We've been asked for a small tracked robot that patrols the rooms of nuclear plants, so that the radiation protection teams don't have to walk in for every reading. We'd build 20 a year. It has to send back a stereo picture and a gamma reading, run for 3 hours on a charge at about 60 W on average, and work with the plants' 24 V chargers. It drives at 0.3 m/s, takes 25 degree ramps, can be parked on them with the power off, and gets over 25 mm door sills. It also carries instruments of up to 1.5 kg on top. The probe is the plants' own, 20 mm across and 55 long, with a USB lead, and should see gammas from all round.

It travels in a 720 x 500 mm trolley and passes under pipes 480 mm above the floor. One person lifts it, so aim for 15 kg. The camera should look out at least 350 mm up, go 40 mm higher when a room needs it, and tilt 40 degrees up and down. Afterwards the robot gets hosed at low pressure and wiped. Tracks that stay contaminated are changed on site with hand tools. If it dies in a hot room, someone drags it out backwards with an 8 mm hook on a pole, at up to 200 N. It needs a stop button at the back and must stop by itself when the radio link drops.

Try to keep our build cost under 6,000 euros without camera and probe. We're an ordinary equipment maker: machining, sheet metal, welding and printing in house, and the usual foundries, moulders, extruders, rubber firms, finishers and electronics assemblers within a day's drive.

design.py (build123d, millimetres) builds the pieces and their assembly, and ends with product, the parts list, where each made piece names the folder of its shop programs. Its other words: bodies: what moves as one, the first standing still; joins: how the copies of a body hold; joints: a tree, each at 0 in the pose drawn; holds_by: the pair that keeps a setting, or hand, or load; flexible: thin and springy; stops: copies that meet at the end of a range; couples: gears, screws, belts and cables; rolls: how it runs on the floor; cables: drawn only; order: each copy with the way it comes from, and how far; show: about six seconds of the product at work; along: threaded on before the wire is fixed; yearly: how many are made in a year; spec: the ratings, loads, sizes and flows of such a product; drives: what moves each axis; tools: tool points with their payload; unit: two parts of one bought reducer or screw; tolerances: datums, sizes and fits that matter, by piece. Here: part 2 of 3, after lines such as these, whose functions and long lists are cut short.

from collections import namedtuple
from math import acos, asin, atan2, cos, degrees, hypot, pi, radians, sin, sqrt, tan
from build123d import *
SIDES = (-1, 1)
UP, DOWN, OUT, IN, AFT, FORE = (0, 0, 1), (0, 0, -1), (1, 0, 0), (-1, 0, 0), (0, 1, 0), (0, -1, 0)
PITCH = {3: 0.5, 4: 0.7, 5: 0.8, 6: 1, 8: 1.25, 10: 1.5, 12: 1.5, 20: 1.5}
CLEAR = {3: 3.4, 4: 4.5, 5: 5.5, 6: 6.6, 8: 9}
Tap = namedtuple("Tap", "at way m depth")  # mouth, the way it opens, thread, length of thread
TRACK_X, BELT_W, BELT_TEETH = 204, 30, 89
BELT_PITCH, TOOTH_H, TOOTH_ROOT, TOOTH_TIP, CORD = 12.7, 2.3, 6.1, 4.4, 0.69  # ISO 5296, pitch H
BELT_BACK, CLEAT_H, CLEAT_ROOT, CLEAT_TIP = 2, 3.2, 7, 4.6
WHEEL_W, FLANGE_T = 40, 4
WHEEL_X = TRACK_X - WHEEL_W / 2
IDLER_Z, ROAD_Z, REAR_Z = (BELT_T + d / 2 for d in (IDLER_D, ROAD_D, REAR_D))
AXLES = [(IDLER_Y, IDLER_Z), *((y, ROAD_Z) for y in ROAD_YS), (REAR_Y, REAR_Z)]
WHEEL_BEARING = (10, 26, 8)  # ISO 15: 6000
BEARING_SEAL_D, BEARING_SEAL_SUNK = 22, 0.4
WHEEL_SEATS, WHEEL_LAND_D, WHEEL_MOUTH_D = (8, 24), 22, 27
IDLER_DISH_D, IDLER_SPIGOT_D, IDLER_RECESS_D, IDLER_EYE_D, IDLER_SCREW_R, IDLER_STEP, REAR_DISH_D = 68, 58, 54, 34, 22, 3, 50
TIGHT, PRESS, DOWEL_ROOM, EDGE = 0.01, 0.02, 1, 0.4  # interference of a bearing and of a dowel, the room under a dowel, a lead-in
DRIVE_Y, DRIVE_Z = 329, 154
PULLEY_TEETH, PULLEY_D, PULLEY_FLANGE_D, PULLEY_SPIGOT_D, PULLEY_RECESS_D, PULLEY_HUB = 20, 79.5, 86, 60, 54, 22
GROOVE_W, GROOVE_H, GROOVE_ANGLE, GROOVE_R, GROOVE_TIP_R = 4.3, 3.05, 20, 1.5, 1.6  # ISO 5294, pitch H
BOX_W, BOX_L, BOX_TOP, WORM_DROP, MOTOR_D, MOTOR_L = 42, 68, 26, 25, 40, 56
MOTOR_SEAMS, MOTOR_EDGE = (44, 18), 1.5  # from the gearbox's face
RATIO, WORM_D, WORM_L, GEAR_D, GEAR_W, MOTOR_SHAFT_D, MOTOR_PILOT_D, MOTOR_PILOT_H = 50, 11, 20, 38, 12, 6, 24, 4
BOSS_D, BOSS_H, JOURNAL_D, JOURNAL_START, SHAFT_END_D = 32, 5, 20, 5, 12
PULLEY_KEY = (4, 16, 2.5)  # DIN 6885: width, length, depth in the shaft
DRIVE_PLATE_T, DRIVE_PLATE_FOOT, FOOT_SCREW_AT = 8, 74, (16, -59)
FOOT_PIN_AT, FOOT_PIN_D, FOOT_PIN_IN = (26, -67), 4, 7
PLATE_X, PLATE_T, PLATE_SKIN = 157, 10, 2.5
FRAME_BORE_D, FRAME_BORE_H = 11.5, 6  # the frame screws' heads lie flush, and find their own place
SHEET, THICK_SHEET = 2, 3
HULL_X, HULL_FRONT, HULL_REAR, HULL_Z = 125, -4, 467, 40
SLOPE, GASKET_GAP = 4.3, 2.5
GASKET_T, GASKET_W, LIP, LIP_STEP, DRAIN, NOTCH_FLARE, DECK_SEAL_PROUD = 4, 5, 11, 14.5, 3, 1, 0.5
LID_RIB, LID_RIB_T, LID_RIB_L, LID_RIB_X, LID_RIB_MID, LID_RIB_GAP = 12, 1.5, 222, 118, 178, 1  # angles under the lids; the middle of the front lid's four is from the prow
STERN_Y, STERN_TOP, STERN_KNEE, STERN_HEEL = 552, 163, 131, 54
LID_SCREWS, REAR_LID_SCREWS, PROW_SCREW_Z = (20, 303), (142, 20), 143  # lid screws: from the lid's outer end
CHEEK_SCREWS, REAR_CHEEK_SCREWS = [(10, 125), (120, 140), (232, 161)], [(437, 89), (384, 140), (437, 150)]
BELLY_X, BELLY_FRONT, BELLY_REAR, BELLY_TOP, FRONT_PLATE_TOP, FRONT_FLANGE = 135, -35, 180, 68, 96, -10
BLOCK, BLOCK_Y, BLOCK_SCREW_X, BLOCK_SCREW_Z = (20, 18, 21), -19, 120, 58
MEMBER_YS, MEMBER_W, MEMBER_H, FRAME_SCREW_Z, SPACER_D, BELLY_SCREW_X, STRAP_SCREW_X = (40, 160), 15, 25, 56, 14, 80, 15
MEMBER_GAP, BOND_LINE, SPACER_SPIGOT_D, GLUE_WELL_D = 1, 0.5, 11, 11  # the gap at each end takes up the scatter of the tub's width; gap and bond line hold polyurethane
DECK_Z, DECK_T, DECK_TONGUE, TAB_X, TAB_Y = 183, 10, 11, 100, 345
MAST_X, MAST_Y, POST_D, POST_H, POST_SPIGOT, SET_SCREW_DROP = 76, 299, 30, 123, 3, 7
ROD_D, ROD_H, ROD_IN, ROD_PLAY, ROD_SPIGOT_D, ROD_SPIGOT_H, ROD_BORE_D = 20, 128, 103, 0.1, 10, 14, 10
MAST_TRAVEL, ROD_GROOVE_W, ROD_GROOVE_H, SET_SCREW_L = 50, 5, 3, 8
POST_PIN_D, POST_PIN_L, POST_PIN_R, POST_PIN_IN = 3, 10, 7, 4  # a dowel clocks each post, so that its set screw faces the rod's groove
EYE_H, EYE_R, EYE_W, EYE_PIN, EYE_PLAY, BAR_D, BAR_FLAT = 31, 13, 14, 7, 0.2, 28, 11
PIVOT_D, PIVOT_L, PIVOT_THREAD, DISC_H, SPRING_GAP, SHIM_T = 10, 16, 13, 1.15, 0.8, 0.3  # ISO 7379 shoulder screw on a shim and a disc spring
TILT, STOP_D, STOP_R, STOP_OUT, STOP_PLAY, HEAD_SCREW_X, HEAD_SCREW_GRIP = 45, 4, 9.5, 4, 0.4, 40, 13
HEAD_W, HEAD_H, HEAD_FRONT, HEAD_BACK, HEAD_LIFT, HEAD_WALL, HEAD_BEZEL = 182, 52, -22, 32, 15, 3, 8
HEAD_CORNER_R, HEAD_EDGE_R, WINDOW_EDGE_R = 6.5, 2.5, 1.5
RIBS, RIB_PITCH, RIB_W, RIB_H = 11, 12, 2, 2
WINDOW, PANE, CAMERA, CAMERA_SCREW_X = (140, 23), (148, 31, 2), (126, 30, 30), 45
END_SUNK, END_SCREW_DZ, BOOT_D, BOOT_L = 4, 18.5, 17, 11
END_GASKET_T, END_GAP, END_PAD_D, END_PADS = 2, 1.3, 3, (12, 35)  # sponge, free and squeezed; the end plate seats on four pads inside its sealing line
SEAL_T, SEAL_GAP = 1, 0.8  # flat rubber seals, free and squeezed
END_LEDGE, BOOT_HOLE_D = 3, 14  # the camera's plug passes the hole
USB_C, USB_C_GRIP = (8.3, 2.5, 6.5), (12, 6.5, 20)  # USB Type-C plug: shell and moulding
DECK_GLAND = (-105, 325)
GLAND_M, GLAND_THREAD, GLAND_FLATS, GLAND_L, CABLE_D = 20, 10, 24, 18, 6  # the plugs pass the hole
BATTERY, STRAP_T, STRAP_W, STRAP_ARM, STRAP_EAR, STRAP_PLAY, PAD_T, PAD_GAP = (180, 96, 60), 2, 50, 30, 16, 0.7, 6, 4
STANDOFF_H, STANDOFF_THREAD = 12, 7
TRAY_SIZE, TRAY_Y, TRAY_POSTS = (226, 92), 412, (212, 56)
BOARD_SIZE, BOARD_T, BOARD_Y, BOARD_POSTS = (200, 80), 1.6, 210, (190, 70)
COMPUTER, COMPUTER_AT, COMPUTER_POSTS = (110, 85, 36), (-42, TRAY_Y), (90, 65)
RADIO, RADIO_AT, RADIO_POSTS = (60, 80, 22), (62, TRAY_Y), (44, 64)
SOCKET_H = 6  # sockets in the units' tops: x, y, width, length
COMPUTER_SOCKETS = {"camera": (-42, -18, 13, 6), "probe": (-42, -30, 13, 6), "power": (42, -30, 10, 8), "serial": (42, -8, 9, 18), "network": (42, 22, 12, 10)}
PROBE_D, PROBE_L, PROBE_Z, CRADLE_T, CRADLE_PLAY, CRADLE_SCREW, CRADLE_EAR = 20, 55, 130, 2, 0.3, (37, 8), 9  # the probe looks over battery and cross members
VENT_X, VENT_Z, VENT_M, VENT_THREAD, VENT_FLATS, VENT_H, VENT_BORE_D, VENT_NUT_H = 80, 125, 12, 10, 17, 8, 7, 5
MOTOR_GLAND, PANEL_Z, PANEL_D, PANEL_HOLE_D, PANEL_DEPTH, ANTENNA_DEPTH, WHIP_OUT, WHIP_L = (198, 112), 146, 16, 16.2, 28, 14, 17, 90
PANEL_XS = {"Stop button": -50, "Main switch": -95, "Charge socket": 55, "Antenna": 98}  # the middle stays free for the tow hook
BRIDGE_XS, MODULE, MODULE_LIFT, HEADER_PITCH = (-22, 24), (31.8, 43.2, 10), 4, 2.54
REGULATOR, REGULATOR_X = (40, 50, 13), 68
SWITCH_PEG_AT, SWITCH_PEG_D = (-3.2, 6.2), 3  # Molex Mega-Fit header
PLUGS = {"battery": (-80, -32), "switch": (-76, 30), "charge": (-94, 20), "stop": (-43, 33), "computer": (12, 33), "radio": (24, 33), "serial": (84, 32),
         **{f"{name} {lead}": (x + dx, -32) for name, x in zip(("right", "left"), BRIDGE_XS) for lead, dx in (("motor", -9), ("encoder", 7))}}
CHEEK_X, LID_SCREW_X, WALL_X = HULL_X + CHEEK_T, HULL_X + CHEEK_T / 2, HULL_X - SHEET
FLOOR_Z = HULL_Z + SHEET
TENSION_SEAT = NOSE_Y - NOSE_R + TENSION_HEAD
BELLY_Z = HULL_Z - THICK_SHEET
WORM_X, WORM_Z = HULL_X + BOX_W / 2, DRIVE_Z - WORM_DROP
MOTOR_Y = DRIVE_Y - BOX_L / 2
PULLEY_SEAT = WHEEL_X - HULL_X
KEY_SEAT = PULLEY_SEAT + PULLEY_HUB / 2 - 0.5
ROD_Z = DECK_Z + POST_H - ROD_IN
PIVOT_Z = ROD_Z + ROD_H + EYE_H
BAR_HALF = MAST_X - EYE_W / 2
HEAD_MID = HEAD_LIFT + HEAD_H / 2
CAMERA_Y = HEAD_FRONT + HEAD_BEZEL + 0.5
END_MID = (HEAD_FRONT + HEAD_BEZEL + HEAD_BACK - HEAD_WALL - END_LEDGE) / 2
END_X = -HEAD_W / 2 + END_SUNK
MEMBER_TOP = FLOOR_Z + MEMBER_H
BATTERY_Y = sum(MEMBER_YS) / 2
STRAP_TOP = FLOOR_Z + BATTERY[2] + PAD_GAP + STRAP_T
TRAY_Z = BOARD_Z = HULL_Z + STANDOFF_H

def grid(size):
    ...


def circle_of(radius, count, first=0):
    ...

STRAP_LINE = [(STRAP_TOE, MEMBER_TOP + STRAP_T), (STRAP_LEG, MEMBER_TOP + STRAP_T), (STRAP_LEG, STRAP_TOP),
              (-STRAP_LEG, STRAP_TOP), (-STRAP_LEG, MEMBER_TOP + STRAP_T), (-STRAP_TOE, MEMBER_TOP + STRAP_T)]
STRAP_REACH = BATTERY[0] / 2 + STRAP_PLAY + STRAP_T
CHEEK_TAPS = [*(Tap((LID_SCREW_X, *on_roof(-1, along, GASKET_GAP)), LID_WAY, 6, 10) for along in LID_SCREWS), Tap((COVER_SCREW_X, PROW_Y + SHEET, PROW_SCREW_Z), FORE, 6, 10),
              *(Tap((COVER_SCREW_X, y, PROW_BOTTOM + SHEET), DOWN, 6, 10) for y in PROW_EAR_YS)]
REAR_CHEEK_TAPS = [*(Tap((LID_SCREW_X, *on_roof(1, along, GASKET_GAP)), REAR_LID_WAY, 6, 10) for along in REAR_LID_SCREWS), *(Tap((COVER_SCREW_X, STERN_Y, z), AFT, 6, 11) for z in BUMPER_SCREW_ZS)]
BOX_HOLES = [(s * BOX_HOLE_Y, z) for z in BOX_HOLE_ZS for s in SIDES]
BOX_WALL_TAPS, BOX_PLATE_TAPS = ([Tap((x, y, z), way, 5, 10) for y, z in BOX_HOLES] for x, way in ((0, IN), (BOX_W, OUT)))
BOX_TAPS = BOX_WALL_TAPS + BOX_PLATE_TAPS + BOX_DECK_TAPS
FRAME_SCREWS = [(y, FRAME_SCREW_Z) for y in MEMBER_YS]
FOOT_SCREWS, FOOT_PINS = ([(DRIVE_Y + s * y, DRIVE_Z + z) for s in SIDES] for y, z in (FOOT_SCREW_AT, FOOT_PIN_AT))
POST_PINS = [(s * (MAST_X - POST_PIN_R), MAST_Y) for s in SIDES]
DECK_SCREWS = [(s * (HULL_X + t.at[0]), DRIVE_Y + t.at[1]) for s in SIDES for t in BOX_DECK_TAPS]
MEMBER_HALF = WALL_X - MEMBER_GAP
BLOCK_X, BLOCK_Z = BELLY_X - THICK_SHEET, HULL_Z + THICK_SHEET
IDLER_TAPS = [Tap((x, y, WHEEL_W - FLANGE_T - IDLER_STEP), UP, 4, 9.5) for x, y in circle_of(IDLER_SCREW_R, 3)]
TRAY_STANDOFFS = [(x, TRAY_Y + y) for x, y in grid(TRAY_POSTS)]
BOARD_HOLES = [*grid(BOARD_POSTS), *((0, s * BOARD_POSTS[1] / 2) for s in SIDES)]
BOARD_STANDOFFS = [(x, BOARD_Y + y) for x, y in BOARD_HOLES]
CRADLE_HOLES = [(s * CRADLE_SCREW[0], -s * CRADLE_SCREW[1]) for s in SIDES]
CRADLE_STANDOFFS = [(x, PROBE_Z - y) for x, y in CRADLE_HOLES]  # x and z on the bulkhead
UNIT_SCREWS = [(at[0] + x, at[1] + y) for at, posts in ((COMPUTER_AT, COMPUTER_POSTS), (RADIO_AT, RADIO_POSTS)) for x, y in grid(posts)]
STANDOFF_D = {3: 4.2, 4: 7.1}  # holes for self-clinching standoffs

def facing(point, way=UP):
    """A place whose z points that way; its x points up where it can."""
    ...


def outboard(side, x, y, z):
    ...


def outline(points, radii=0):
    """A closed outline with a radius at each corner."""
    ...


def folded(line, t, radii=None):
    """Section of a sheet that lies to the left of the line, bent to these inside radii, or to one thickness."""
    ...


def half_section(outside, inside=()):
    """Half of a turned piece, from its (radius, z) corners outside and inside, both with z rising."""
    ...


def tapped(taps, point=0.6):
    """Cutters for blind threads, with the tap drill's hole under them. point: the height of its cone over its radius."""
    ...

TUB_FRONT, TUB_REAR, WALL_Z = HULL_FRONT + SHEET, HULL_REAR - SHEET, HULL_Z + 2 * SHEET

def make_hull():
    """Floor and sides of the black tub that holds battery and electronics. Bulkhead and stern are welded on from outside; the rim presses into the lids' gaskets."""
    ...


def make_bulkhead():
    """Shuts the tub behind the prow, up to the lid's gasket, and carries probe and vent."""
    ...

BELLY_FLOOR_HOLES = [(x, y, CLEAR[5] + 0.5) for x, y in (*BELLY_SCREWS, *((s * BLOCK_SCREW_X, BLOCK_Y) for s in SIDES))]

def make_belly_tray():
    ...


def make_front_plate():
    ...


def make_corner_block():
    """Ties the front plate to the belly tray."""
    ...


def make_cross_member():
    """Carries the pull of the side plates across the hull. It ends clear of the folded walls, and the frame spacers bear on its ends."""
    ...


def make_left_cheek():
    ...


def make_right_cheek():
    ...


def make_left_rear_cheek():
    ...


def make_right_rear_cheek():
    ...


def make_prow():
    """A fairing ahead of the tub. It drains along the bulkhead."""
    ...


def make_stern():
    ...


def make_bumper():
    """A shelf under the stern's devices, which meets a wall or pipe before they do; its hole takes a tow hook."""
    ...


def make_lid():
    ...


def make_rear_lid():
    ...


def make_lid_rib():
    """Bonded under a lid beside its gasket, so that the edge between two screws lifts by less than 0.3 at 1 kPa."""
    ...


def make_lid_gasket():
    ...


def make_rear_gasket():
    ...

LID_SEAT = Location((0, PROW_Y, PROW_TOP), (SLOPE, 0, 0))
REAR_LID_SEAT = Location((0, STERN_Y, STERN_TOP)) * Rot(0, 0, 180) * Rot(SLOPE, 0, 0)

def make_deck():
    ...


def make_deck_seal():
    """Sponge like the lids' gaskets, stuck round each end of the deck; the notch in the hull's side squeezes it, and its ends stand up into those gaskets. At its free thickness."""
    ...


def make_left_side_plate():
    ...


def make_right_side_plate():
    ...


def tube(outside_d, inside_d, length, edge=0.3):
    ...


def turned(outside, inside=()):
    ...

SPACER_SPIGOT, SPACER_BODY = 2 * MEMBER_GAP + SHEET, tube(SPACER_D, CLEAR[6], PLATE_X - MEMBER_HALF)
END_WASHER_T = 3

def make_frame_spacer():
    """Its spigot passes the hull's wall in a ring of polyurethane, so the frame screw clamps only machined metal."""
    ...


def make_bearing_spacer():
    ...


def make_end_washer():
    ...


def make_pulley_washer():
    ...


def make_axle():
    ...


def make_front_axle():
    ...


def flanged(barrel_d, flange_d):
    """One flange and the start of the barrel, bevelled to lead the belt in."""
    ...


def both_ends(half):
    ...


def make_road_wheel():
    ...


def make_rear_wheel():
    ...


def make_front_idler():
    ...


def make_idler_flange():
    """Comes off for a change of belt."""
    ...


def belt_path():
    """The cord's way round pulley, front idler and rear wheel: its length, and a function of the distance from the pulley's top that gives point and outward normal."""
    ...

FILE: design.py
def make_belt():
    length, place = belt_path()
    step = length / BELT_TEETH

    def point(distance, height):
        at, normal = place(distance)
        return at + normal * (height - CORD)

    def side(root, tip, base, crest):
        corners = ((-root / 2, base), (-tip / 2, crest), (tip / 2, crest), (root / 2, base))
        return [point(k * step + along, height) for k in range(BELT_TEETH) for along, height in corners]

    with BuildPart() as belt:
        with BuildSketch(Plane.YZ):
            Polygon(*side(CLEAT_ROOT, CLEAT_TIP, BELT_BACK, BELT_BACK + CLEAT_H), align=None)
            Polygon(*side(TOOTH_ROOT, TOOTH_TIP, 0, -TOOTH_H), align=None, mode=Mode.SUBTRACT)
        extrude(amount=BELT_W / 2, both=True)
    return belt.part


# ---------------------------------------------------------------- drives

DRIVE_PLATE_SCREWS, DRIVE_PLATE_PINS = ([(z, s * y) for s in SIDES] for y, z in (FOOT_SCREW_AT, FOOT_PIN_AT))
DRIVE_PLATE_HOLES = [(z, y) for y, z in BOX_HOLES]


def drive_plate_outline():
    return outline([(-DRIVE_PLATE_FOOT, -BOX_L / 2), (BOX_TOP, -BOX_L / 2), (BOX_TOP, BOX_L / 2), (-DRIVE_PLATE_FOOT, BOX_L / 2)], [4, 1, 1, 4])


def make_drive_plate():
    """Leads the belt's pull from the gearbox's pilot into the side plate, to which it is dowelled. Its x points up."""
    with BuildPart() as plate:
        extrude(drive_plate_outline(), DRIVE_PLATE_T)
        for points, d in (([(0, 0)], BOSS_D), (DRIVE_PLATE_PINS, FOOT_PIN_D + PRESS)):
            with Locations(*(facing((x, y, 0), DOWN) for x, y in points)):
                CounterSinkHole(d / 2, d / 2 + EDGE, DRIVE_PLATE_T, 90)
        for points, m in ((DRIVE_PLATE_HOLES, 5), (DRIVE_PLATE_SCREWS, 6)):
            with Locations(*points):
                Hole(CLEAR[m] / 2)
    return plate.part


PULLEY_R, PULLEY_SPIGOT_R = PULLEY_D / 2, PULLEY_SPIGOT_D / 2 + 0.04  # the spigots are knurled
PULLEY = (both_ends([(PULLEY_SPIGOT_R - 0.4, 0), (PULLEY_SPIGOT_R, 0.8), (PULLEY_SPIGOT_R, FLANGE_T), (PULLEY_R, FLANGE_T)]),
          [(SHAFT_END_D / 2 + 0.3, 0), (SHAFT_END_D / 2, 0.3), (SHAFT_END_D / 2, PULLEY_HUB), (PULLEY_RECESS_D / 2, PULLEY_HUB), (PULLEY_RECESS_D / 2, WHEEL_W - 0.5), (PULLEY_RECESS_D / 2 + 0.5, WHEEL_W)])
PULLEY_POCKETS, PULLEY_POCKET_D, PULLEY_POCKET_H = circle_of(19, 6, 30), 16, 19
KEYWAY = SHAFT_END_D / 2 - PULLEY_KEY[2] + PULLEY_KEY[0] + 0.3  # from the axis
PULLEY_FLANGE = (flanged(0, PULLEY_FLANGE_D)[:-1], [(PULLEY_SPIGOT_D / 2, 0), (PULLEY_SPIGOT_D / 2, FLANGE_T - 0.4), (PULLEY_SPIGOT_D / 2 + 0.4, FLANGE_T)])


def pulley_groove():
    floor, rim = PULLEY_R - GROOVE_H, PULLEY_R + 4
    mouth = GROOVE_W / 2 + (rim - floor) * tan(radians(GROOVE_ANGLE))
    return outline([(floor, -GROOVE_W / 2), (rim, -mouth), (rim, mouth), (floor, GROOVE_W / 2)], [GROOVE_R, 0, 0, GROOVE_R])


def pulley_section():
    with BuildSketch() as sketch:
        Circle(PULLEY_R)
        with PolarLocations(0, PULLEY_TEETH):
            add(pulley_groove(), mode=Mode.SUBTRACT)
        fillet([v for v in sketch.vertices() if hypot(v.X, v.Y) > PULLEY_R - 0.01], GROOVE_TIP_R)
    return sketch.face()


def make_pulley():
    with BuildPart() as pulley:
        extrude(pulley_section(), WHEEL_W)
        revolve(half_section(*PULLEY), Axis.Z, mode=Mode.INTERSECT)
        with Locations(*((x, y, 0) for x, y in PULLEY_POCKETS)):
            Cylinder(PULLEY_POCKET_D / 2, PULLEY_POCKET_H, align=(Align.CENTER, Align.CENTER, Align.MIN), mode=Mode.SUBTRACT)
        Box(KEYWAY, PULLEY_KEY[0], PULLEY_HUB, align=(Align.MIN, Align.CENTER, Align.MIN), mode=Mode.SUBTRACT)
    return pulley.part


def make_pulley_flange():
    return turned(*PULLEY_FLANGE)


# ---------------------------------------------------------------- mast and head

POST = ([(ROD_D / 2 - 0.45, 0.3 - POST_SPIGOT), (ROD_D / 2 - 0.05, 0.7 - POST_SPIGOT), (ROD_D / 2 - 0.05, 0), (POST_D / 2, 0), (POST_D / 2, POST_H - 1), (POST_D / 2 - 1, POST_H)],
        [(0, 0.3 - POST_SPIGOT), (0, POST_H - ROD_IN), (ROD_D / 2, POST_H - ROD_IN), (ROD_D / 2, POST_H - 0.5), (ROD_D / 2 + 0.5, POST_H)])
POST_TAP = Tap((0, 0, 0.3 - POST_SPIGOT), DOWN, 8, 15)
POST_SOCKET = (POST_PIN_D + 0.1, POST_PIN_L - POST_PIN_IN + 0.5)


def make_post():
    with BuildPart() as post:
        revolve(half_section(*POST), Axis.Z)
        add(tapped([POST_TAP]), mode=Mode.SUBTRACT)
        with Locations(facing((POST_D / 2, 0, POST_H - SET_SCREW_DROP), OUT)):
            Hole(2, POST_D / 2)  # M4
        with Locations(facing((-POST_PIN_R, 0, POST_TAP.at[2]), DOWN)):
            Hole(POST_SOCKET[0] / 2, POST_SOCKET[1])
    return post.part


ROD_R = (ROD_D - ROD_PLAY) / 2
ROD = ([(ROD_R - 0.8, 0), (ROD_R, 0.8), (ROD_R, ROD_H), (ROD_SPIGOT_D / 2, ROD_H), (ROD_SPIGOT_D / 2, ROD_H + ROD_SPIGOT_H - 0.8), (ROD_SPIGOT_D / 2 - 0.8, ROD_H + ROD_SPIGOT_H)],
       [(ROD_BORE_D / 2, 0), (ROD_BORE_D / 2, ROD_IN), (0, ROD_IN + 0.3 * ROD_BORE_D), (0, ROD_H + ROD_SPIGOT_H)])
ROD_GROOVE = (ROD_IN - SET_SCREW_DROP - MAST_TRAVEL + (ROD_GROOVE_W - 4) / 2, ROD_IN - SET_SCREW_DROP + 1)


def make_mast_rod():
    with BuildPart() as rod:
        revolve(half_section(*ROD), Axis.Z)
        with BuildSketch(Plane.YZ.offset(ROD_D / 2 - ROD_GROOVE_H)):
            with Locations((0, sum(ROD_GROOVE) / 2)):
                SlotCenterToCenter(ROD_GROOVE[1] - ROD_GROOVE[0], ROD_GROOVE_W, rotation=90)
        extrude(amount=ROD_GROOVE_H, mode=Mode.SUBTRACT)
        with Locations(facing((0, 0, ROD_H + EYE_PIN), OUT)):
            Hole((3 - PRESS) / 2)
    return rod.part


STOP_SWING = TILT - degrees(STOP_PLAY / STOP_R)


def make_eye():
    with BuildPart() as eye:
        with BuildSketch(Plane.YZ):
            Circle(EYE_R)
            Polygon((-EYE_R, 0), (-EYE_W / 2, 5 - EYE_H), (EYE_W / 2, 5 - EYE_H), (EYE_R, 0), align=None)
        extrude(amount=EYE_W / 2, both=True)
        revolve(half_section([(ROD_R, -EYE_H), (ROD_R, 10 - EYE_H), (EYE_W / 2 - 0.5, 16 - EYE_H)]), Axis.Z)
        with Locations(facing((0, 0, -EYE_H), DOWN)):
            CounterSinkHole((ROD_SPIGOT_D + EYE_PLAY) / 2, ROD_SPIGOT_D / 2 + 0.7, ROD_SPIGOT_H + 0.5, 90)
        with Locations(facing((0, 0, 0), OUT)):
            Hole((PIVOT_D + EYE_PLAY) / 2)
        with Locations(facing((0, 0, EYE_PIN - EYE_H), OUT)):
            Hole(1.65)
        with BuildSketch(Plane.YZ.offset(-EYE_W / 2)):
            SlotArc(Edge.make_circle(STOP_R, start_angle=270 - STOP_SWING, end_angle=270 + STOP_SWING), STOP_D + 2 * STOP_PLAY)  # ends the tilt
        extrude(amount=STOP_OUT + 0.5, mode=Mode.SUBTRACT)
    return eye.part


CROSSBAR = [(BAR_D / 2 - 1, -BAR_HALF), (BAR_D / 2, 1 - BAR_HALF), (BAR_D / 2, BAR_HALF - 1), (BAR_D / 2 - 1, BAR_HALF)]
PIVOT_SUNK = PIVOT_L - EYE_W - SPRING_GAP - SHIM_T
BAR_TAPS = [Tap((0, 0, s * (BAR_HALF - PIVOT_SUNK)), (0, 0, s), 8, PIVOT_THREAD + 2) for s in SIDES]
STOP_IN, HEAD_BORE_D = 12 - STOP_OUT, 8


def make_crossbar():
    with BuildPart() as bar:
        revolve(half_section(CROSSBAR), Axis.Z)
        split(bisect_by=Plane.YZ.offset(BAR_FLAT), keep=Keep.BOTTOM)
        add(tapped(BAR_TAPS), mode=Mode.SUBTRACT)
        with Locations(*(facing((0, 0, s * BAR_HALF), (0, 0, s)) for s in SIDES)):
            Hole(PIVOT_D / 2, PIVOT_SUNK)
        with Locations(*(facing((-STOP_R, 0, s * BAR_HALF), (0, 0, s)) for s in SIDES)):
            Hole((STOP_D - PRESS) / 2, STOP_IN)
        with Locations(*(facing((-BAR_D / 2, 0, s * HEAD_SCREW_X), IN) for s in SIDES)):
            CounterBoreHole(CLEAR[4] / 2, HEAD_BORE_D / 2, BAR_D / 2 + BAR_FLAT - HEAD_SCREW_GRIP)
    return bar.part


ROOM = (HEAD_BACK - HEAD_WALL - END_LEDGE - HEAD_FRONT - HEAD_BEZEL, HEAD_H - 2 * (HEAD_WALL + END_LEDGE))
END_SEAT = [size + 2 * END_LEDGE for size in ROOM]


def make_head_shell():
    """Open at its right end, where pane and camera slide in."""
    with BuildPart() as shell:
        with BuildSketch(Plane.XZ.offset(-HEAD_FRONT)):
            with Locations((0, HEAD_MID)):
                RectangleRounded(HEAD_W, HEAD_H, HEAD_CORNER_R)
        extrude(amount=HEAD_FRONT - HEAD_BACK)
        fillet(shell.edges().filter_by(Axis.Y, reverse=True), HEAD_EDGE_R)
        with Locations((0, 0, BAR_FLAT)):
            Box(2 * BAR_HALF - 4, 15, HEAD_LIFT - BAR_FLAT, align=(Align.CENTER, Align.CENTER, Align.MIN))
        with Locations((0, (HEAD_FRONT + HEAD_BACK) / 2, HEAD_LIFT - RIB_H / 2)), GridLocations(RIB_PITCH, 0, RIBS, 1):
            Box(RIB_W, HEAD_BACK - HEAD_FRONT - 2 * HEAD_WALL, RIB_H)
        with BuildSketch(Plane.YZ.offset(HEAD_W / 2 - HEAD_WALL)):
            with Locations((END_MID, HEAD_MID)):
                RectangleRounded(*ROOM, 2)
            with Locations(*((END_MID, HEAD_MID + s * (END_SCREW_DZ + 1)) for s in SIDES)):
                RectangleRounded(22, 8, 2, mode=Mode.SUBTRACT)
        extrude(amount=-HEAD_W, mode=Mode.SUBTRACT)
        with BuildSketch(Plane.YZ.offset(END_X)):
            with Locations((END_MID, HEAD_MID)):
                RectangleRounded(*END_SEAT, 2)
        extrude(amount=-END_SUNK, mode=Mode.SUBTRACT)
        with BuildSketch(Plane.YZ.offset(END_X)):
            with Locations((END_MID, HEAD_MID)), Locations(*grid(END_PADS)):
                Circle(END_PAD_D / 2)
        extrude(amount=-END_GAP)
        with Locations(*((s * CAMERA_SCREW_X, CAMERA_Y + CAMERA[1], HEAD_MID) for s in SIDES)):
            Box(12, HEAD_BACK - CAMERA_Y - CAMERA[1] - 1, 12, align=(Align.CENTER, Align.MIN, Align.CENTER))
        with BuildSketch(Plane.XZ.offset(-HEAD_FRONT)):
            with Locations((0, HEAD_MID)):
                RectangleRounded(*WINDOW, 6)
        extrude(amount=-HEAD_BEZEL, mode=Mode.SUBTRACT)
        fillet(shell.faces().sort_by(Axis.Y)[0].inner_wires()[0].edges(), WINDOW_EDGE_R)
        with BuildSketch(Plane.XZ.offset(-HEAD_FRONT - HEAD_BEZEL)):
            with Locations((0, HEAD_MID)):
                RectangleRounded(PANE[0] + 1, PANE[1] + 1, 6)
        extrude(amount=PANE[2], mode=Mode.SUBTRACT)
        with Locations(*(facing((s * CAMERA_SCREW_X, HEAD_BACK, HEAD_MID), AFT) for s in SIDES)):
            Hole(CLEAR[4] / 2, HEAD_BACK - CAMERA_Y - CAMERA[1])
        with Locations(*(facing((s * HEAD_SCREW_X, 0, BAR_FLAT), DOWN) for s in SIDES)):
            Hole(2.5, 10)  # for M4 heat-set inserts
        with Locations(*(facing((END_X, END_MID, HEAD_MID + s * END_SCREW_DZ), IN) for s in SIDES)):
            Hole(1.15, 10)
    return shell.part


def make_head_window():
    """Bedded all round in elastic polyurethane behind the bezel."""
    with BuildPart() as pane:
        with BuildSketch():
            RectangleRounded(*PANE[:2], 6)
        extrude(amount=PANE[2])
    return pane.part


def head_end(thickness, hole_d):
    with BuildPart() as plate:
        with BuildSketch():
            RectangleRounded(END_SEAT[0] - 1, END_SEAT[1] - 1, 2)
            with Locations(*((0, s * END_SCREW_DZ) for s in SIDES)):
                Circle(CLEAR[3] / 2, mode=Mode.SUBTRACT)
            Circle(hole_d / 2, mode=Mode.SUBTRACT)
        extrude(amount=thickness)
    return plate.part


def make_head_end_plate():
    return head_end(SHEET, BOOT_HOLE_D)


def make_head_gasket():
    """Sponge like the lids' gaskets, which two tapping screws can squeeze all round. At its free thickness."""
    with BuildPart() as seal:
        add(head_end(END_GASKET_T, BOOT_D + 1))
        with Locations(*grid(END_PADS)):
            Hole((END_PAD_D + 1) / 2)
    return seal.part


# ---------------------------------------------------------------- inside the hull

STRAP_ACROSS = [(STRAP_REACH, STRAP_TOP - STRAP_EAR), (STRAP_REACH, STRAP_TOP), (-STRAP_REACH, STRAP_TOP), (-STRAP_REACH, STRAP_TOP - STRAP_EAR)]
STRAP_SCREWS = [(s * STRAP_SCREW_X, y) for y in MEMBER_YS for s in SIDES]


def make_battery_strap():
    with BuildPart() as strap:
        extrude(Plane.YZ * folded(STRAP_LINE, STRAP_T), STRAP_W / 2, both=True)
        extrude(Plane.XZ * folded(STRAP_ACROSS, STRAP_T), STRAP_ARM / 2, both=True)
        with Locations(*((x, y - BATTERY_Y, MEMBER_TOP + STRAP_T) for x, y in STRAP_SCREWS)):
            Hole((CLEAR[4] + 0.5) / 2, STRAP_T)
    return strap.part


def make_battery_pad():
    with BuildPart() as pad:
        with BuildSketch():
            RectangleRounded(STRAP_W - 4, BATTERY[1] - 10, 4)
        extrude(amount=PAD_T)
    return pad.part


def make_electronics_tray():
    with BuildPart() as tray:
        with BuildSketch():
            with Locations((0, TRAY_Y)):
                RectangleRounded(*TRAY_SIZE, 6)
            for at, posts in ((COMPUTER_AT, COMPUTER_POSTS), (RADIO_AT, RADIO_POSTS)):
                with Locations(at):
                    RectangleRounded(posts[0] - 14, posts[1] - 6, 6, mode=Mode.SUBTRACT)
            with Locations(*TRAY_STANDOFFS, *UNIT_SCREWS):
                Circle((CLEAR[4] + 0.3) / 2, mode=Mode.SUBTRACT)
        extrude(amount=SHEET)
    return tray.part


def make_drive_board():
    with BuildPart() as board:
        with BuildSketch():
            Rectangle(*BOARD_SIZE)
            with Locations(*BOARD_HOLES):
                Circle(1.6, mode=Mode.SUBTRACT)
            with Locations(PLUGS["switch"]), Locations(*((SWITCH_PEG_AT[0], s * SWITCH_PEG_AT[1]) for s in SIDES)):
                Circle(SWITCH_PEG_D / 2, mode=Mode.SUBTRACT)
        extrude(amount=BOARD_T)
    return board.part


def make_probe_cradle():
    """Shuts the probe in against the bulkhead, and comes off under the front lid; the lead leaves by a slot in its end."""
    r = PROBE_D / 2 + CRADLE_PLAY

    def arch(radius):
        with BuildSketch(Plane.YZ) as sketch:
            with Locations((0, PROBE_D - r)):
                Circle(radius)
            Rectangle(2 * radius, PROBE_D - r, align=(Align.CENTER, Align.MIN))
            Rectangle(2 * radius, radius, align=(Align.CENTER, Align.MAX), mode=Mode.SUBTRACT)
        return sketch.sketch

    with BuildPart() as cradle:
        extrude(arch(r + CRADLE_T), PROBE_L / 2 + CRADLE_PLAY + CRADLE_T, both=True)
        with BuildSketch(Plane.XY.offset(STANDOFF_H - SHEET)):
            with PolarLocations(0, 2), Locations((CRADLE_SCREW[0] + CRADLE_EAR / 2, -CRADLE_SCREW[1])):
                RectangleRounded(2 * CRADLE_EAR, CRADLE_EAR, 2, align=(Align.MAX, Align.CENTER))
            with Locations(*CRADLE_HOLES):
                Circle(CLEAR[4] / 2, mode=Mode.SUBTRACT)
        extrude(amount=CRADLE_T)
        extrude(arch(r), PROBE_L / 2 + CRADLE_PLAY, both=True, mode=Mode.SUBTRACT)
        extrude(arch(3), PROBE_L, both=True, mode=Mode.SUBTRACT)
    return cradle.part


# ---------------------------------------------------------------- bought parts

def screw(m, length, head, top, key):
    """head: its (radius, z) corners; key: the socket across flats."""
    with BuildPart() as piece:
        revolve(half_section([(m / 2 - 0.4, -length), (m / 2, 0.4 - length), *head]), Axis.Z)
        with BuildSketch(Plane.XY.offset(top)):
            RegularPolygon(key / 2, 6, major_radius=False)
        extrude(amount=-0.45 * m, mode=Mode.SUBTRACT)
    return piece.part


def cap_screw(m, length):
    r, key = {3: (2.75, 2.5), 4: (3.5, 3), 5: (4.25, 4), 6: (5, 5), 8: (6.5, 6)}[m]
    return screw(m, length, [(m / 2, 0), (r, 0), (r, 0.9 * m), (r - 0.1 * m, m)], m, key)


def button_screw(m, length):
    r, h = 0.95 * m, 0.55 * m
    return screw(m, length, [(m / 2, 0), (r, 0), (r, 0.15 * h), (0.8 * r, 0.65 * h), (0.45 * r, h)], h, 0.62 * m)


def sealing_screw(m, length):
    """Flanged button head; the O-ring in the groove under the flange is left out."""
    r, h = 1.18 * m, 0.55 * m
    return screw(m, length, [(m / 2, 0), (r, 0), (r, 0.35 * h), (0.8 * r, 0.35 * h), (0.4 * r, h)], h, 0.62 * m)


def sunk_screw(m, length):
    return screw(m, length, [(m / 2, -0.62 * m), (1.12 * m, 0)], 0, 0.62 * m)


def shoulder_screw():
    r = PIVOT_D / 2 - 0.02
    return screw(8, PIVOT_L + PIVOT_THREAD, [(4, -PIVOT_L), (r, -PIVOT_L), (r, 0), (8, 0), (8, 6.3), (7.3, 7)], 7, 5)


def set_screw(m, length):
    return screw(m, length, [(m / 2, 0)], 0, m / 2)


def tapping_screw():
    return screw(2.9, 9.5, [(1.45, 0), (2.75, 0), (2.75, 1.4), (1.8, 2.4)], 2.4, 1.8)


def ring(inside_d, outside_d, height, z=0):
    return turned([(outside_d / 2, z), (outside_d / 2, z + height)], [(inside_d / 2, z), (inside_d / 2, z + height)])


def nut(m, flats, height, collar=0):
    with BuildPart() as piece:
        with BuildSketch():
            RegularPolygon(flats / 2, 6, major_radius=False, rotation=30)
        extrude(amount=height)
        if collar:
            revolve(half_section([(0.47 * flats, height), (0.4 * flats, height + collar)]), Axis.Z)
        Hole(m / 2)
    return piece.part


def pin(d, length):
    return turned([(0.4 * d, 0), (d / 2, 0.1 * d), (d / 2, length - 0.1 * d), (0.4 * d, length)])


def bearing(size):
    """Inner ring, and outer ring with its two seals, whose lips run on the inner one."""
    bore, outside, width = size
    between = bore + 0.32 * (outside - bore)
    eased = lambda r, way: [(r + way * 0.3, 0), (r, 0.3), (r, width - 0.3), (r + way * 0.3, width)]
    seal = [(BEARING_SEAL_D / 2, 0), (BEARING_SEAL_D / 2, BEARING_SEAL_SUNK), (between / 2 + 0.05, BEARING_SEAL_SUNK)]
    return turned([(between / 2, 0), (between / 2, width)], eased(bore / 2, 1)), turned(eased(outside / 2, -1), [*seal, *((r, width - z) for r, z in seal[::-1])])


def parallel_key(key):
    with BuildPart() as piece:
        with BuildSketch(Plane.YZ):
            SlotOverall(key[1], key[0], rotation=90)
        extrude(amount=key[0])
    return piece.part


def blind_standoff(m):
    r, floor = STANDOFF_D[m] / 2, STANDOFF_H - STANDOFF_THREAD
    return turned([(r, 0), (r, STANDOFF_H)], [(0, 0), (0, floor), (m / 2, floor), (m / 2, STANDOFF_H)])


def make_disc_spring():
    """DIN 2093, at its free height."""
    with BuildPart() as piece:
        revolve(Plane.XZ * outline([(10, 0), (10, 0.5), (5.1, DISC_H), (5.1, DISC_H - 0.5)]), Axis.Z)
    return piece.part


def make_gland():
    """Its halves close round a cable that has its plugs on; the insert seals and grips the jacket."""
    with BuildPart() as gland:
        revolve(half_section([(GLAND_M / 2, -GLAND_THREAD), (GLAND_M / 2, 0), (GLAND_FLATS / 2 - 0.5, 0), (GLAND_FLATS / 2 - 0.5, GLAND_L - 3), (GLAND_FLATS / 2 - 3, GLAND_L)]), Axis.Z)
        with BuildSketch():
            RegularPolygon(GLAND_FLATS / 2, 6, major_radius=False, rotation=30)
        extrude(amount=6)
        Hole(CABLE_D / 2)
    return gland.part


def make_vent():
    """Lets the tub breathe through the drained prow, where no jet reaches it. The membrane and the slots under its cap are left out."""
    r = VENT_FLATS / 2 - 0.5
    with BuildPart() as vent:
        revolve(half_section([(VENT_M / 2, -VENT_THREAD), (VENT_M / 2, 0), (r, 0), (r, VENT_H - 1), (r - 1, VENT_H)]), Axis.Z)
        with BuildSketch():
            RegularPolygon(VENT_FLATS / 2, 6, major_radius=False, rotation=30)
        extrude(amount=VENT_H / 2)
        with Locations(facing((0, 0, -VENT_THREAD), DOWN)):
            Hole(VENT_BORE_D / 2, VENT_THREAD + VENT_H / 2)
    return vent.part


def make_sealant_bead():
    """Polyurethane as it cures round a frame spacer's spigot: in the wall's hole, and on both sides of the wall."""
    r, hole = SPACER_D / 2, SPACER_SPIGOT_D / 2 + BOND_LINE
    inside = [(MEMBER_W / 2, 0), (r + 2 * MEMBER_GAP, MEMBER_GAP), (hole, MEMBER_GAP)]
    outside = [(hole, MEMBER_GAP + SHEET), (r + 2 * MEMBER_GAP, MEMBER_GAP + SHEET), (r, SPACER_SPIGOT)]
    return turned([*inside, *outside], [(SPACER_SPIGOT_D / 2, z) for z in (0, SPACER_SPIGOT)])


def make_cable_boot():
    """Split, so that it goes on behind the plug; the hole squeezes it shut on the cable."""
    neck, rim = BOOT_HOLE_D / 2, BOOT_D / 2
    return turned([(neck, -4.5), (neck + 0.8, -SHEET), (neck, -SHEET), (neck, 0), (rim, 0), (rim, 4), (4.5, BOOT_L)], [(CABLE_D / 2, -4.5), (CABLE_D / 2, BOOT_L)])


def make_gearbox():
    """The gearmotor's block, which takes motor and cap at either end. Mounting holes that aren't used are left out."""
    with BuildPart() as box:
        with Locations((0, 0, BOX_TOP)):
            Box(BOX_W, BOX_L, BOX_TOP + WORM_DROP + BOX_W / 2, align=(Align.MIN, Align.CENTER, Align.MAX))
        fillet(box.edges().filter_by(Axis.X), 1)
        with Locations(facing((BOX_W, 0, 0), OUT)):
            Cylinder(BOSS_D / 2 - 0.02, BOSS_H, align=(Align.CENTER, Align.CENTER, Align.MIN))
        chamfer(box.edges().group_by(Axis.X)[-1], EDGE)
        with Locations(facing((BOX_W + BOSS_H, 0, 0), OUT)):
            Hole(JOURNAL_D / 2 + 0.03, BOX_W + BOSS_H - JOURNAL_START + 0.5)
        with Locations(facing((BOX_W / 2, 0, 0), OUT)):
            Cylinder(GEAR_D / 2 + 2, GEAR_W + 0.2, mode=Mode.SUBTRACT)
        with Locations(*(facing((BOX_W / 2, s * BOX_L / 2, -WORM_DROP), (0, s, 0)) for s in SIDES)):
            CounterBoreHole(WORM_D / 2 + 1.5, MOTOR_PILOT_D / 2, MOTOR_PILOT_H, BOX_L / 2 + 1)
        add(tapped(BOX_TAPS), mode=Mode.SUBTRACT)
    return box.part


SHAFT_L, SHAFT_END_R = PULLEY_SEAT + PULLEY_HUB - 0.5, SHAFT_END_D / 2 - 0.01
SHAFT_TAP = Tap((0, 0, SHAFT_L), UP, 4, 12)


def make_gearbox_output():
    """The gearmotor's shaft with its wheel, whose teeth are left out."""
    journal, near, far = JOURNAL_D / 2, (BOX_W - GEAR_W) / 2, (BOX_W + GEAR_W) / 2
    with BuildPart() as shaft:
        revolve(half_section([(journal, JOURNAL_START), (journal, near), (GEAR_D / 2, near), (GEAR_D / 2, far), (journal, far), (journal, PULLEY_SEAT),
                              (SHAFT_END_R, PULLEY_SEAT), (SHAFT_END_R, SHAFT_L - 0.5), (SHAFT_END_R - 0.5, SHAFT_L)]), Axis.Z)
        with BuildSketch(Plane.YZ.offset(SHAFT_END_D / 2 - PULLEY_KEY[2])):
            with Locations((0, KEY_SEAT)):
                SlotOverall(PULLEY_KEY[1], PULLEY_KEY[0], rotation=90)
        extrude(amount=PULLEY_KEY[2], mode=Mode.SUBTRACT)
        add(tapped([SHAFT_TAP]), mode=Mode.SUBTRACT)
    return shaft.part


def make_motor():
    r = MOTOR_D / 2
    seams = [corner for z in MOTOR_SEAMS for corner in ((r, -z - 0.5), (r - 0.4, -z), (r, 0.5 - z))]
    with BuildPart() as motor:
        revolve(half_section([(r - MOTOR_EDGE, -MOTOR_L), (r, MOTOR_EDGE - MOTOR_L), *seams, (r, -MOTOR_EDGE), (r - MOTOR_EDGE, 0), (MOTOR_PILOT_D / 2, 0), (MOTOR_PILOT_D / 2, MOTOR_PILOT_H)]), Axis.Z)
        with Locations((0, 0, MOTOR_PILOT_H)):
            Hole(MOTOR_SHAFT_D / 2 + 0.03, MOTOR_L - 8)
    return motor.part


def make_motor_shaft():
    """With the worm, whose thread is left out."""
    r, near, far = MOTOR_SHAFT_D / 2, (BOX_L - WORM_L) / 2, (BOX_L + WORM_L) / 2
    return turned([(r, MOTOR_PILOT_H + 8.1 - MOTOR_L), (r, near), (WORM_D / 2, near), (WORM_D / 2, far)])


def cased_unit(size, radius, posts=None, sockets=None):
    """A bought unit in its case, with M4 threads in its bottom and sockets in its top."""
    with BuildPart() as unit:
        with BuildSketch():
            RectangleRounded(*size[:2], radius)
        extrude(amount=size[2])
        if posts:
            with Locations(*grid(posts)):
                Hole(2, 7)
        for x, y, width, length in (sockets or {}).values():
            with Locations((x, y, size[2])):
                Box(width, length, 2 * SOCKET_H, mode=Mode.SUBTRACT)
    return unit.part


def make_servo_module():
    """A small board that stands on two pin headers. Its parts and pins are left out."""
    with BuildPart() as module:
        Box(*MODULE, align=(Align.CENTER, Align.CENTER, Align.MIN))
        Box(MODULE[0], MODULE[1] - 4 * HEADER_PITCH, 2 * MODULE_LIFT, mode=Mode.SUBTRACT)
    return module.part


def make_camera_plug():
    with BuildPart() as piece:
        for (width, height, length), way in ((USB_C, -1), (USB_C_GRIP, 1)):
            with BuildSketch():
                SlotOverall(width, height)
            extrude(amount=way * length)
    return piece.part


def make_camera():
    with BuildPart() as camera:
        with BuildSketch(Plane.XZ):
            RectangleRounded(CAMERA[0], CAMERA[2], 6)
        extrude(amount=-CAMERA[1])
        for x, z, d in ((-40, 2, 13), (51, 2, 13), (-58, 5, 5), (-58, -3, 5)):
            with BuildSketch(Plane.XZ):
                with Locations((x, z)):
                    Circle(d / 2)
                    Circle(d / 4, mode=Mode.SUBTRACT)
            extrude(amount=-1.5, mode=Mode.SUBTRACT)
        with Locations(*(facing((s * CAMERA_SCREW_X, CAMERA[1], 0), AFT) for s in SIDES)):
            Hole(2, 7)
        with BuildSketch(Plane(facing((-CAMERA[0] / 2, END_MID - CAMERA_Y, 0), IN))):
            SlotOverall(*USB_C[:2])
        extrude(amount=-USB_C[2], mode=Mode.SUBTRACT)
    return camera.part


def panel_device(front, behind=PANEL_DEPTH):
    """M16 x 1 barrel behind the panel; front: the (radius, z) corners of what stands out."""
    return turned([(6, -behind), (6, -12), (PANEL_D / 2, -12), (PANEL_D / 2, 0), *front])


def make_antenna():
    """An elbow on the panel, from which a rubber whip stands up."""
    with BuildPart() as antenna:
        add(panel_device([(11, 0), (11, 5), (6.5, 7), (6.5, WHIP_OUT + 5), (5, WHIP_OUT + 7)], ANTENNA_DEPTH))
        with Locations(facing((0, 0, WHIP_OUT), OUT)):
            Cone(4.5, 3, WHIP_L, align=(Align.CENTER, Align.CENTER, Align.MIN))
    return antenna.part


def threads(points, way, m, depth, male=False, pitch=None):
    return [{"male": male, "d": m, "pitch": pitch or PITCH[m], "from": list(p), "to": [a - depth * b for a, b in zip(p, way)]} for p in points]


# ---------------------------------------------------------------- places

def either_side(x, y, z):
    """A piece drawn for the left side, and the same piece turned round on the right."""
    return [Location((s * x, y, z), (0, 0, 90 - 90 * s)) for s in SIDES]


def on_wheels(x, axles=AXLES):
    return [outboard(s, x, y, z) for s in SIDES for y, z in axles]


def inboard(x, points):
    return [facing((s * x, y, z), (-s, 0, 0)) for s in SIDES for y, z in points]

def in_taps(taps, grip):
    """Screws in the taps of a left piece and of its mirror image."""
    return [facing((s * t.at[0], *t.at[1:]), t.way) * Pos(0, 0, grip) for s in SIDES for t in taps]


DRIVE = [(DRIVE_Y, DRIVE_Z)]
PLATE_FACE, BEARING_END = PLATE_X + PLATE_T, WHEEL_X + WHEEL_SEATS[1] + WHEEL_BEARING[2]
BOXES, SHAFTS = either_side(HULL_X, DRIVE_Y, DRIVE_Z), on_wheels(HULL_X, DRIVE)
MOTORS = [facing((s * WORM_X, MOTOR_Y, WORM_Z), AFT) for s in SIDES]
WHEEL_BEARINGS = [place * Pos(0, 0, z) for place in on_wheels(WHEEL_X) for z in WHEEL_SEATS]
IDLER_FLANGES = on_wheels(WHEEL_X + WHEEL_W - FLANGE_T, AXLES[:1])
HEAD = Location((0, MAST_Y, PIVOT_Z))
END_FACE = END_X - END_GAP - SHEET
LID_LIFT, GASKET_LIFT = Pos(0, 0, GASKET_GAP), Pos(0, 0, (GASKET_GAP - GASKET_T) / 2)
HUNG = Rot(180, 0, 0)
LID_RIBS = [*(LID_SEAT * LID_LIFT * Pos(0, LID_RIB_MID) * Rot(0, 0, 90 * k) * Pos(0, LID_RIB_X if k % 2 else LID_RIB_L / 2 + LID_RIB_GAP + LID_RIB) * HUNG for k in range(4)),
            *(REAR_LID_SEAT * LID_LIFT * Pos(0, along + LID_RIB) * HUNG for along in REAR_LID_SCREWS)]
PANEL = {name: facing((x, STERN_Y, PANEL_Z), AFT) for name, x in PANEL_XS.items()}
GLAND_SEATS, ON_SEAL = [*inboard(WALL_X, [MOTOR_GLAND]), facing((*DECK_GLAND, DECK_Z - DECK_T), DOWN)], Pos(0, 0, SEAL_GAP)
VENT_SEAT = facing((VENT_X, HULL_FRONT, VENT_Z), FORE)
EYE_FACE = MAST_X + EYE_W / 2

if __name__ == "__main__":
    m4x12, m4x20, m4x50, m5x12, m5x16, m6x10, m6x12, m6x20, m6x50, m8x20 = (cap_screw(*size) for size in ((4, 12), (4, 20), (4, 50), (5, 12), (5, 16), (6, 10), (6, 12), (6, 20), (6, 50), (8, 20)))
    button_m3, button_m4, sunk_m4, grub, tapping = button_screw(3, 6), button_screw(4, 8), sunk_screw(4, 12), set_screw(4, SET_SCREW_L), tapping_screw()
    sealing_m4, sealing_m5, (wheel_inner, wheel_outer) = sealing_screw(4, 20), sealing_screw(5, 10), bearing(WHEEL_BEARING)
    axle_washer, end_washer, pulley_washer, disc_spring, shim = ring(10.5, 20, 2), make_end_washer(), make_pulley_washer(), make_disc_spring(), ring(PIVOT_D, 16, SHIM_T)
    axle_nut, gland_nut, panel_nut = nut(10, 16, 8.4, 3), nut(GLAND_M, 26, 6), nut(PANEL_D, 19, 3)
    gland_seal, panel_seal, vent_seal = (ring(m, m + 4, SEAL_T, (SEAL_GAP - SEAL_T) / 2) for m in (GLAND_M, PANEL_D, VENT_M))
    tray_standoff, board_standoff, insert, sealant_bead = blind_standoff(4), blind_standoff(3), ring(4, 5, 8, -8), make_sealant_bead()
    eye_pin, stop_pin, post_pin, foot_pin, pulley_key = pin(3, 18), pin(STOP_D, 12), pin(POST_PIN_D, POST_PIN_L), pin(FOOT_PIN_D, 12), parallel_key(PULLEY_KEY)
    member, block, frame_spacer, bearing_spacer, axle, front_axle = make_cross_member(), make_corner_block(), make_frame_spacer(), make_bearing_spacer(), make_axle(), make_front_axle()
    idler, idler_flange, road_wheel, rear_wheel, belt = make_front_idler(), make_idler_flange(), make_road_wheel(), make_rear_wheel(), make_belt()
    gearbox, gearbox_cap, output, motor, motor_shaft = make_gearbox(), turned(tube(MOTOR_PILOT_D, 0, MOTOR_PILOT_H)[0]), make_gearbox_output(), make_motor(), make_motor_shaft()
    drive_plate, pulley, pulley_flange = make_drive_plate(), make_pulley(), make_pulley_flange()
    lid_rib, deck_seal, gland, post, rod, eye, pivot_screw = make_lid_rib(), make_deck_seal(), make_gland(), make_post(), make_mast_rod(), make_eye(), shoulder_screw()
    assembly = Compound(children=[
        Location() * make_hull(),  # Hull-1
        Location(Plane((0, TUB_FRONT, 0), OUT, FORE)) * make_bulkhead(),  # Bulkhead-1
        Location() * make_belly_tray(),  # Belly tray-1
        Location() * make_front_plate(),  # Front plate-1
        *[place * block for place in either_side(BLOCK_X, BLOCK_Y, BLOCK_Z)],  # Corner block
        *[Location((0, y, FLOOR_Z)) * member for y in MEMBER_YS],  # Cross member
        *[facing((x, y, BELLY_Z), DOWN) * m5x12 for x, y, _ in BELLY_FLOOR_HOLES],  # Belly screw
        *[outboard(s, BELLY_X, BLOCK_Y, BLOCK_SCREW_Z) * m5x12 for s in SIDES],  # Belly screw
        Location() * make_right_cheek(),  # Right cheek-1
        Location() * make_left_cheek(),  # Left cheek-1
        *[place * button_m4 for place in inboard(WALL_X, CHEEK_SCREWS)],  # Cheek screw
        Location() * make_right_rear_cheek(),  # Right rear cheek-1
        Location() * make_left_rear_cheek(),  # Left rear cheek-1
        *[place * button_m4 for place in inboard(WALL_X, REAR_CHEEK_SCREWS)],  # Rear cheek screw
        Location() * make_prow(),  # Prow-1
        *[place * m6x10 for place in in_taps(CHEEK_TAPS[2:], SHEET)],  # Prow screw
        Location() * make_stern(),  # Stern-1
        Location() * make_bumper(),  # Bumper-1
        *[place * m6x12 for place in in_taps(REAR_CHEEK_TAPS[2:], THICK_SHEET)],  # Stern screw
        LID_SEAT * GASKET_LIFT * make_lid_gasket(),  # Lid gasket-1
        LID_SEAT * LID_LIFT * make_lid(),  # Lid-1
        REAR_LID_SEAT * GASKET_LIFT * make_rear_gasket(),  # Rear gasket-1
        REAR_LID_SEAT * LID_LIFT * make_rear_lid(),  # Rear lid-1
        *[place * lid_rib for place in LID_RIBS],  # Lid rib
        *[place * m6x10 for taps in (CHEEK_TAPS, REAR_CHEEK_TAPS) for place in in_taps(taps[:2], SHEET)],  # Lid screw
        Location() * make_deck(),  # Deck-1
        *[Location((x, y, DECK_Z)) * sunk_m4 for x, y in DECK_SCREWS],  # Deck screw
        *[Location(Plane.YZ.offset(x)) * deck_seal for x in (-HULL_X, HULL_X - GASKET_W)],  # Deck seal

        Location() * make_right_side_plate(),  # Right side plate-1
        Location() * make_left_side_plate(),  # Left side plate-1
        *[place * frame_spacer for place in on_wheels(MEMBER_HALF, FRAME_SCREWS)],  # Frame spacer
        *[place * sealant_bead for place in on_wheels(MEMBER_HALF, FRAME_SCREWS)],  # Sealant bead
        *[place * m6x50 for place in on_wheels(PLATE_FACE - FRAME_BORE_H, FRAME_SCREWS)],  # Frame screw, thread lock
        *[place * m6x20 for place in on_wheels(PLATE_FACE + DRIVE_PLATE_T, FOOT_SCREWS)],  # Foot screw, thread lock
        *[place * foot_pin for place in on_wheels(PLATE_FACE - FOOT_PIN_IN, FOOT_PINS)],  # Foot pin
        *[place * front_axle for place in on_wheels(PLATE_FACE, AXLES[:1])],  # Front axle
        *[place * axle for place in on_wheels(PLATE_FACE, AXLES[1:])],  # Axle
        *[place * axle_washer for place in inboard(PLATE_X, AXLES)],  # Axle washer
        *[place * axle_nut for place in inboard(PLATE_X - 2, AXLES)],  # Axle nut
        *[facing((s * (PLATE_X + PLATE_T / 2), TENSION_SEAT, IDLER_Z), FORE) * m4x50 for s in SIDES],  # Tension screw
        *[place * idler for place in on_wheels(WHEEL_X, AXLES[:1])],  # Front idler
        *[place * idler_flange for place in IDLER_FLANGES],  # Idler flange
        *[place * Pos(*t.at[:2], FLANGE_T - IDLER_STEP) * sunk_m4 for place in IDLER_FLANGES for t in IDLER_TAPS],  # Flange screw, thread lock
        *[place * road_wheel for place in on_wheels(WHEEL_X, AXLES[1:3])],  # Road wheel
        *[place * rear_wheel for place in on_wheels(WHEEL_X, AXLES[3:])],  # Rear wheel
        *[place * wheel_inner for place in WHEEL_BEARINGS],  # Wheel bearing inner
        *[place * wheel_outer for place in WHEEL_BEARINGS],  # Wheel bearing outer
        *[place * bearing_spacer for place in on_wheels(WHEEL_X + WHEEL_SEATS[0] + WHEEL_BEARING[2])],  # Bearing spacer
        *[place * end_washer for place in on_wheels(BEARING_END)],  # End washer
        *[place * m6x12 for place in on_wheels(BEARING_END + END_WASHER_T)],  # Wheel screw, thread lock
        *[Location((s * TRACK_X, 0, 0)) * belt for s in SIDES],  # Belt

        *[place * gearbox for place in BOXES],  # Gearbox
        *[place * facing(t.at, t.way) * Pos(0, 0, SHEET) * sealing_m5 for place in BOXES for t in BOX_WALL_TAPS],  # Gearbox screw, thread lock
        *[place * Pos(0, 0, BOX_L - MOTOR_PILOT_H) * gearbox_cap for place in MOTORS],  # Gearbox cap
        *[place * output for place in SHAFTS],  # Gearbox output
        *[place * motor for place in MOTORS],  # Motor
        *[place * motor_shaft for place in MOTORS],  # Motor shaft
        *[place * drive_plate for place in on_wheels(PLATE_FACE, DRIVE)],  # Drive plate
        *[place * facing(t.at, t.way) * Pos(0, 0, DRIVE_PLATE_T) * m5x16 for place in BOXES for t in BOX_PLATE_TAPS],  # Drive plate screw, thread lock
        *[place * Pos(SHAFT_END_D / 2 - PULLEY_KEY[2], 0, KEY_SEAT) * pulley_key for place in SHAFTS],  # Pulley key
        *[place * pulley for place in on_wheels(WHEEL_X, DRIVE)],  # Pulley
        *[place * pulley_flange for place in on_wheels(WHEEL_X, DRIVE) + inboard(WHEEL_X + WHEEL_W, DRIVE)],  # Pulley flange
        *[place * pulley_washer for place in on_wheels(WHEEL_X + PULLEY_HUB, DRIVE)],  # Pulley washer
        *[place * m4x12 for place in on_wheels(WHEEL_X + PULLEY_HUB + END_WASHER_T, DRIVE)],  # Pulley screw, thread lock

        *[place * post for place in either_side(MAST_X, MAST_Y, DECK_Z)],  # Post
        *[Location((x, y, DECK_Z - POST_SPIGOT - POST_PIN_IN)) * post_pin for x, y in POST_PINS],  # Post pin
        *[facing((s * MAST_X, MAST_Y, DECK_Z - DECK_T), DOWN) * m8x20 for s in SIDES],  # Post screw, thread lock
        *[outboard(s, MAST_X + ROD_D / 2 - ROD_GROOVE_H + SET_SCREW_L, MAST_Y, DECK_Z + POST_H - SET_SCREW_DROP) * grub for s in SIDES],  # Set screw
        *[place * rod for place in either_side(MAST_X, MAST_Y, ROD_Z)],  # Mast rod
        *[place * eye for place in either_side(MAST_X, MAST_Y, PIVOT_Z)],  # Eye
        *[outboard(s, MAST_X - 9, MAST_Y, ROD_Z + ROD_H + EYE_PIN) * eye_pin for s in SIDES],  # Eye pin
        HEAD * facing((0, 0, 0), OUT) * make_crossbar(),  # Crossbar-1
        *[outboard(s, BAR_HALF - STOP_IN, MAST_Y, PIVOT_Z - STOP_R) * stop_pin for s in SIDES],  # Stop pin
        *[outboard(s, EYE_FACE + SPRING_GAP - DISC_H, MAST_Y, PIVOT_Z) * disc_spring for s in SIDES],  # Disc spring
        *[outboard(s, EYE_FACE + SPRING_GAP, MAST_Y, PIVOT_Z) * shim for s in SIDES],  # Shim
        *[outboard(s, EYE_FACE + SPRING_GAP + SHIM_T, MAST_Y, PIVOT_Z) * pivot_screw for s in SIDES],  # Pivot screw, thread lock
        HEAD * make_head_shell(),  # Head shell-1
        *[HEAD * facing((s * HEAD_SCREW_X, 0, BAR_FLAT), DOWN) * insert for s in SIDES],  # Insert
        *[HEAD * facing((s * HEAD_SCREW_X, 0, BAR_FLAT - HEAD_SCREW_GRIP), DOWN) * m4x20 for s in SIDES],  # Head screw
        HEAD * Pos(0, CAMERA_Y, HEAD_MID) * make_camera(),  # Camera-1
        *[HEAD * facing((s * CAMERA_SCREW_X, HEAD_BACK, HEAD_MID), AFT) * sealing_m4 for s in SIDES],  # Camera screw, thread lock
        HEAD * facing((-CAMERA[0] / 2, END_MID, HEAD_MID), IN) * make_camera_plug(),  # Camera plug-1
        HEAD * Location(Plane((0, HEAD_FRONT + HEAD_BEZEL, HEAD_MID), OUT, FORE)) * make_head_window(),  # Head window-1
        HEAD * Location(Plane((END_FACE + SHEET, END_MID, HEAD_MID), AFT, OUT)) * make_head_gasket(),  # Head gasket-1
        HEAD * Location(Plane((END_FACE, END_MID, HEAD_MID), AFT, OUT)) * make_head_end_plate(),  # Head end plate-1
        *[HEAD * facing((END_FACE, END_MID, HEAD_MID + s * END_SCREW_DZ), IN) * tapping for s in SIDES],  # End plate screw
        HEAD * facing((END_FACE, END_MID, HEAD_MID), IN) * make_cable_boot(),  # Cable boot-1

        Location((0, BATTERY_Y, FLOOR_Z)) * cased_unit(BATTERY, 5),  # Battery-1
        Location((0, BATTERY_Y, STRAP_TOP - STRAP_T - PAD_T)) * make_battery_pad(),  # Battery pad-1
        Location((0, BATTERY_Y, 0)) * make_battery_strap(),  # Battery strap-1
        *[Location((x, y, MEMBER_TOP + STRAP_T)) * button_m4 for x, y in STRAP_SCREWS],  # Strap screw, thread lock
        *[Location((x, y, HULL_Z)) * tray_standoff for x, y in TRAY_STANDOFFS],  # Tray standoff
        *[facing((x, HULL_FRONT, z), AFT) * tray_standoff for x, z in CRADLE_STANDOFFS],  # Tray standoff
        Location((0, 0, TRAY_Z)) * make_electronics_tray(),  # Electronics tray-1
        *[Location((x, y, TRAY_Z + SHEET)) * button_m4 for x, y in TRAY_STANDOFFS],  # Tray screw, thread lock
        *[Location((x, y, HULL_Z)) * board_standoff for x, y in BOARD_STANDOFFS],  # Board standoff
        Location((0, BOARD_Y, BOARD_Z)) * make_drive_board(),  # Drive board-1
        *[Location((x, BOARD_Y, BOARD_Z + BOARD_T)) * make_servo_module() for x in BRIDGE_XS],  # Servo module
        Location((REGULATOR_X, BOARD_Y, BOARD_Z + BOARD_T)) * cased_unit(REGULATOR, 1),  # Charge regulator-1
        *[Location((x, y, BOARD_Z + BOARD_T)) * button_m3 for x, y in BOARD_STANDOFFS],  # Board screw
        Location((*COMPUTER_AT, TRAY_Z + SHEET)) * cased_unit(COMPUTER, 6, COMPUTER_POSTS, COMPUTER_SOCKETS),  # Computer-1
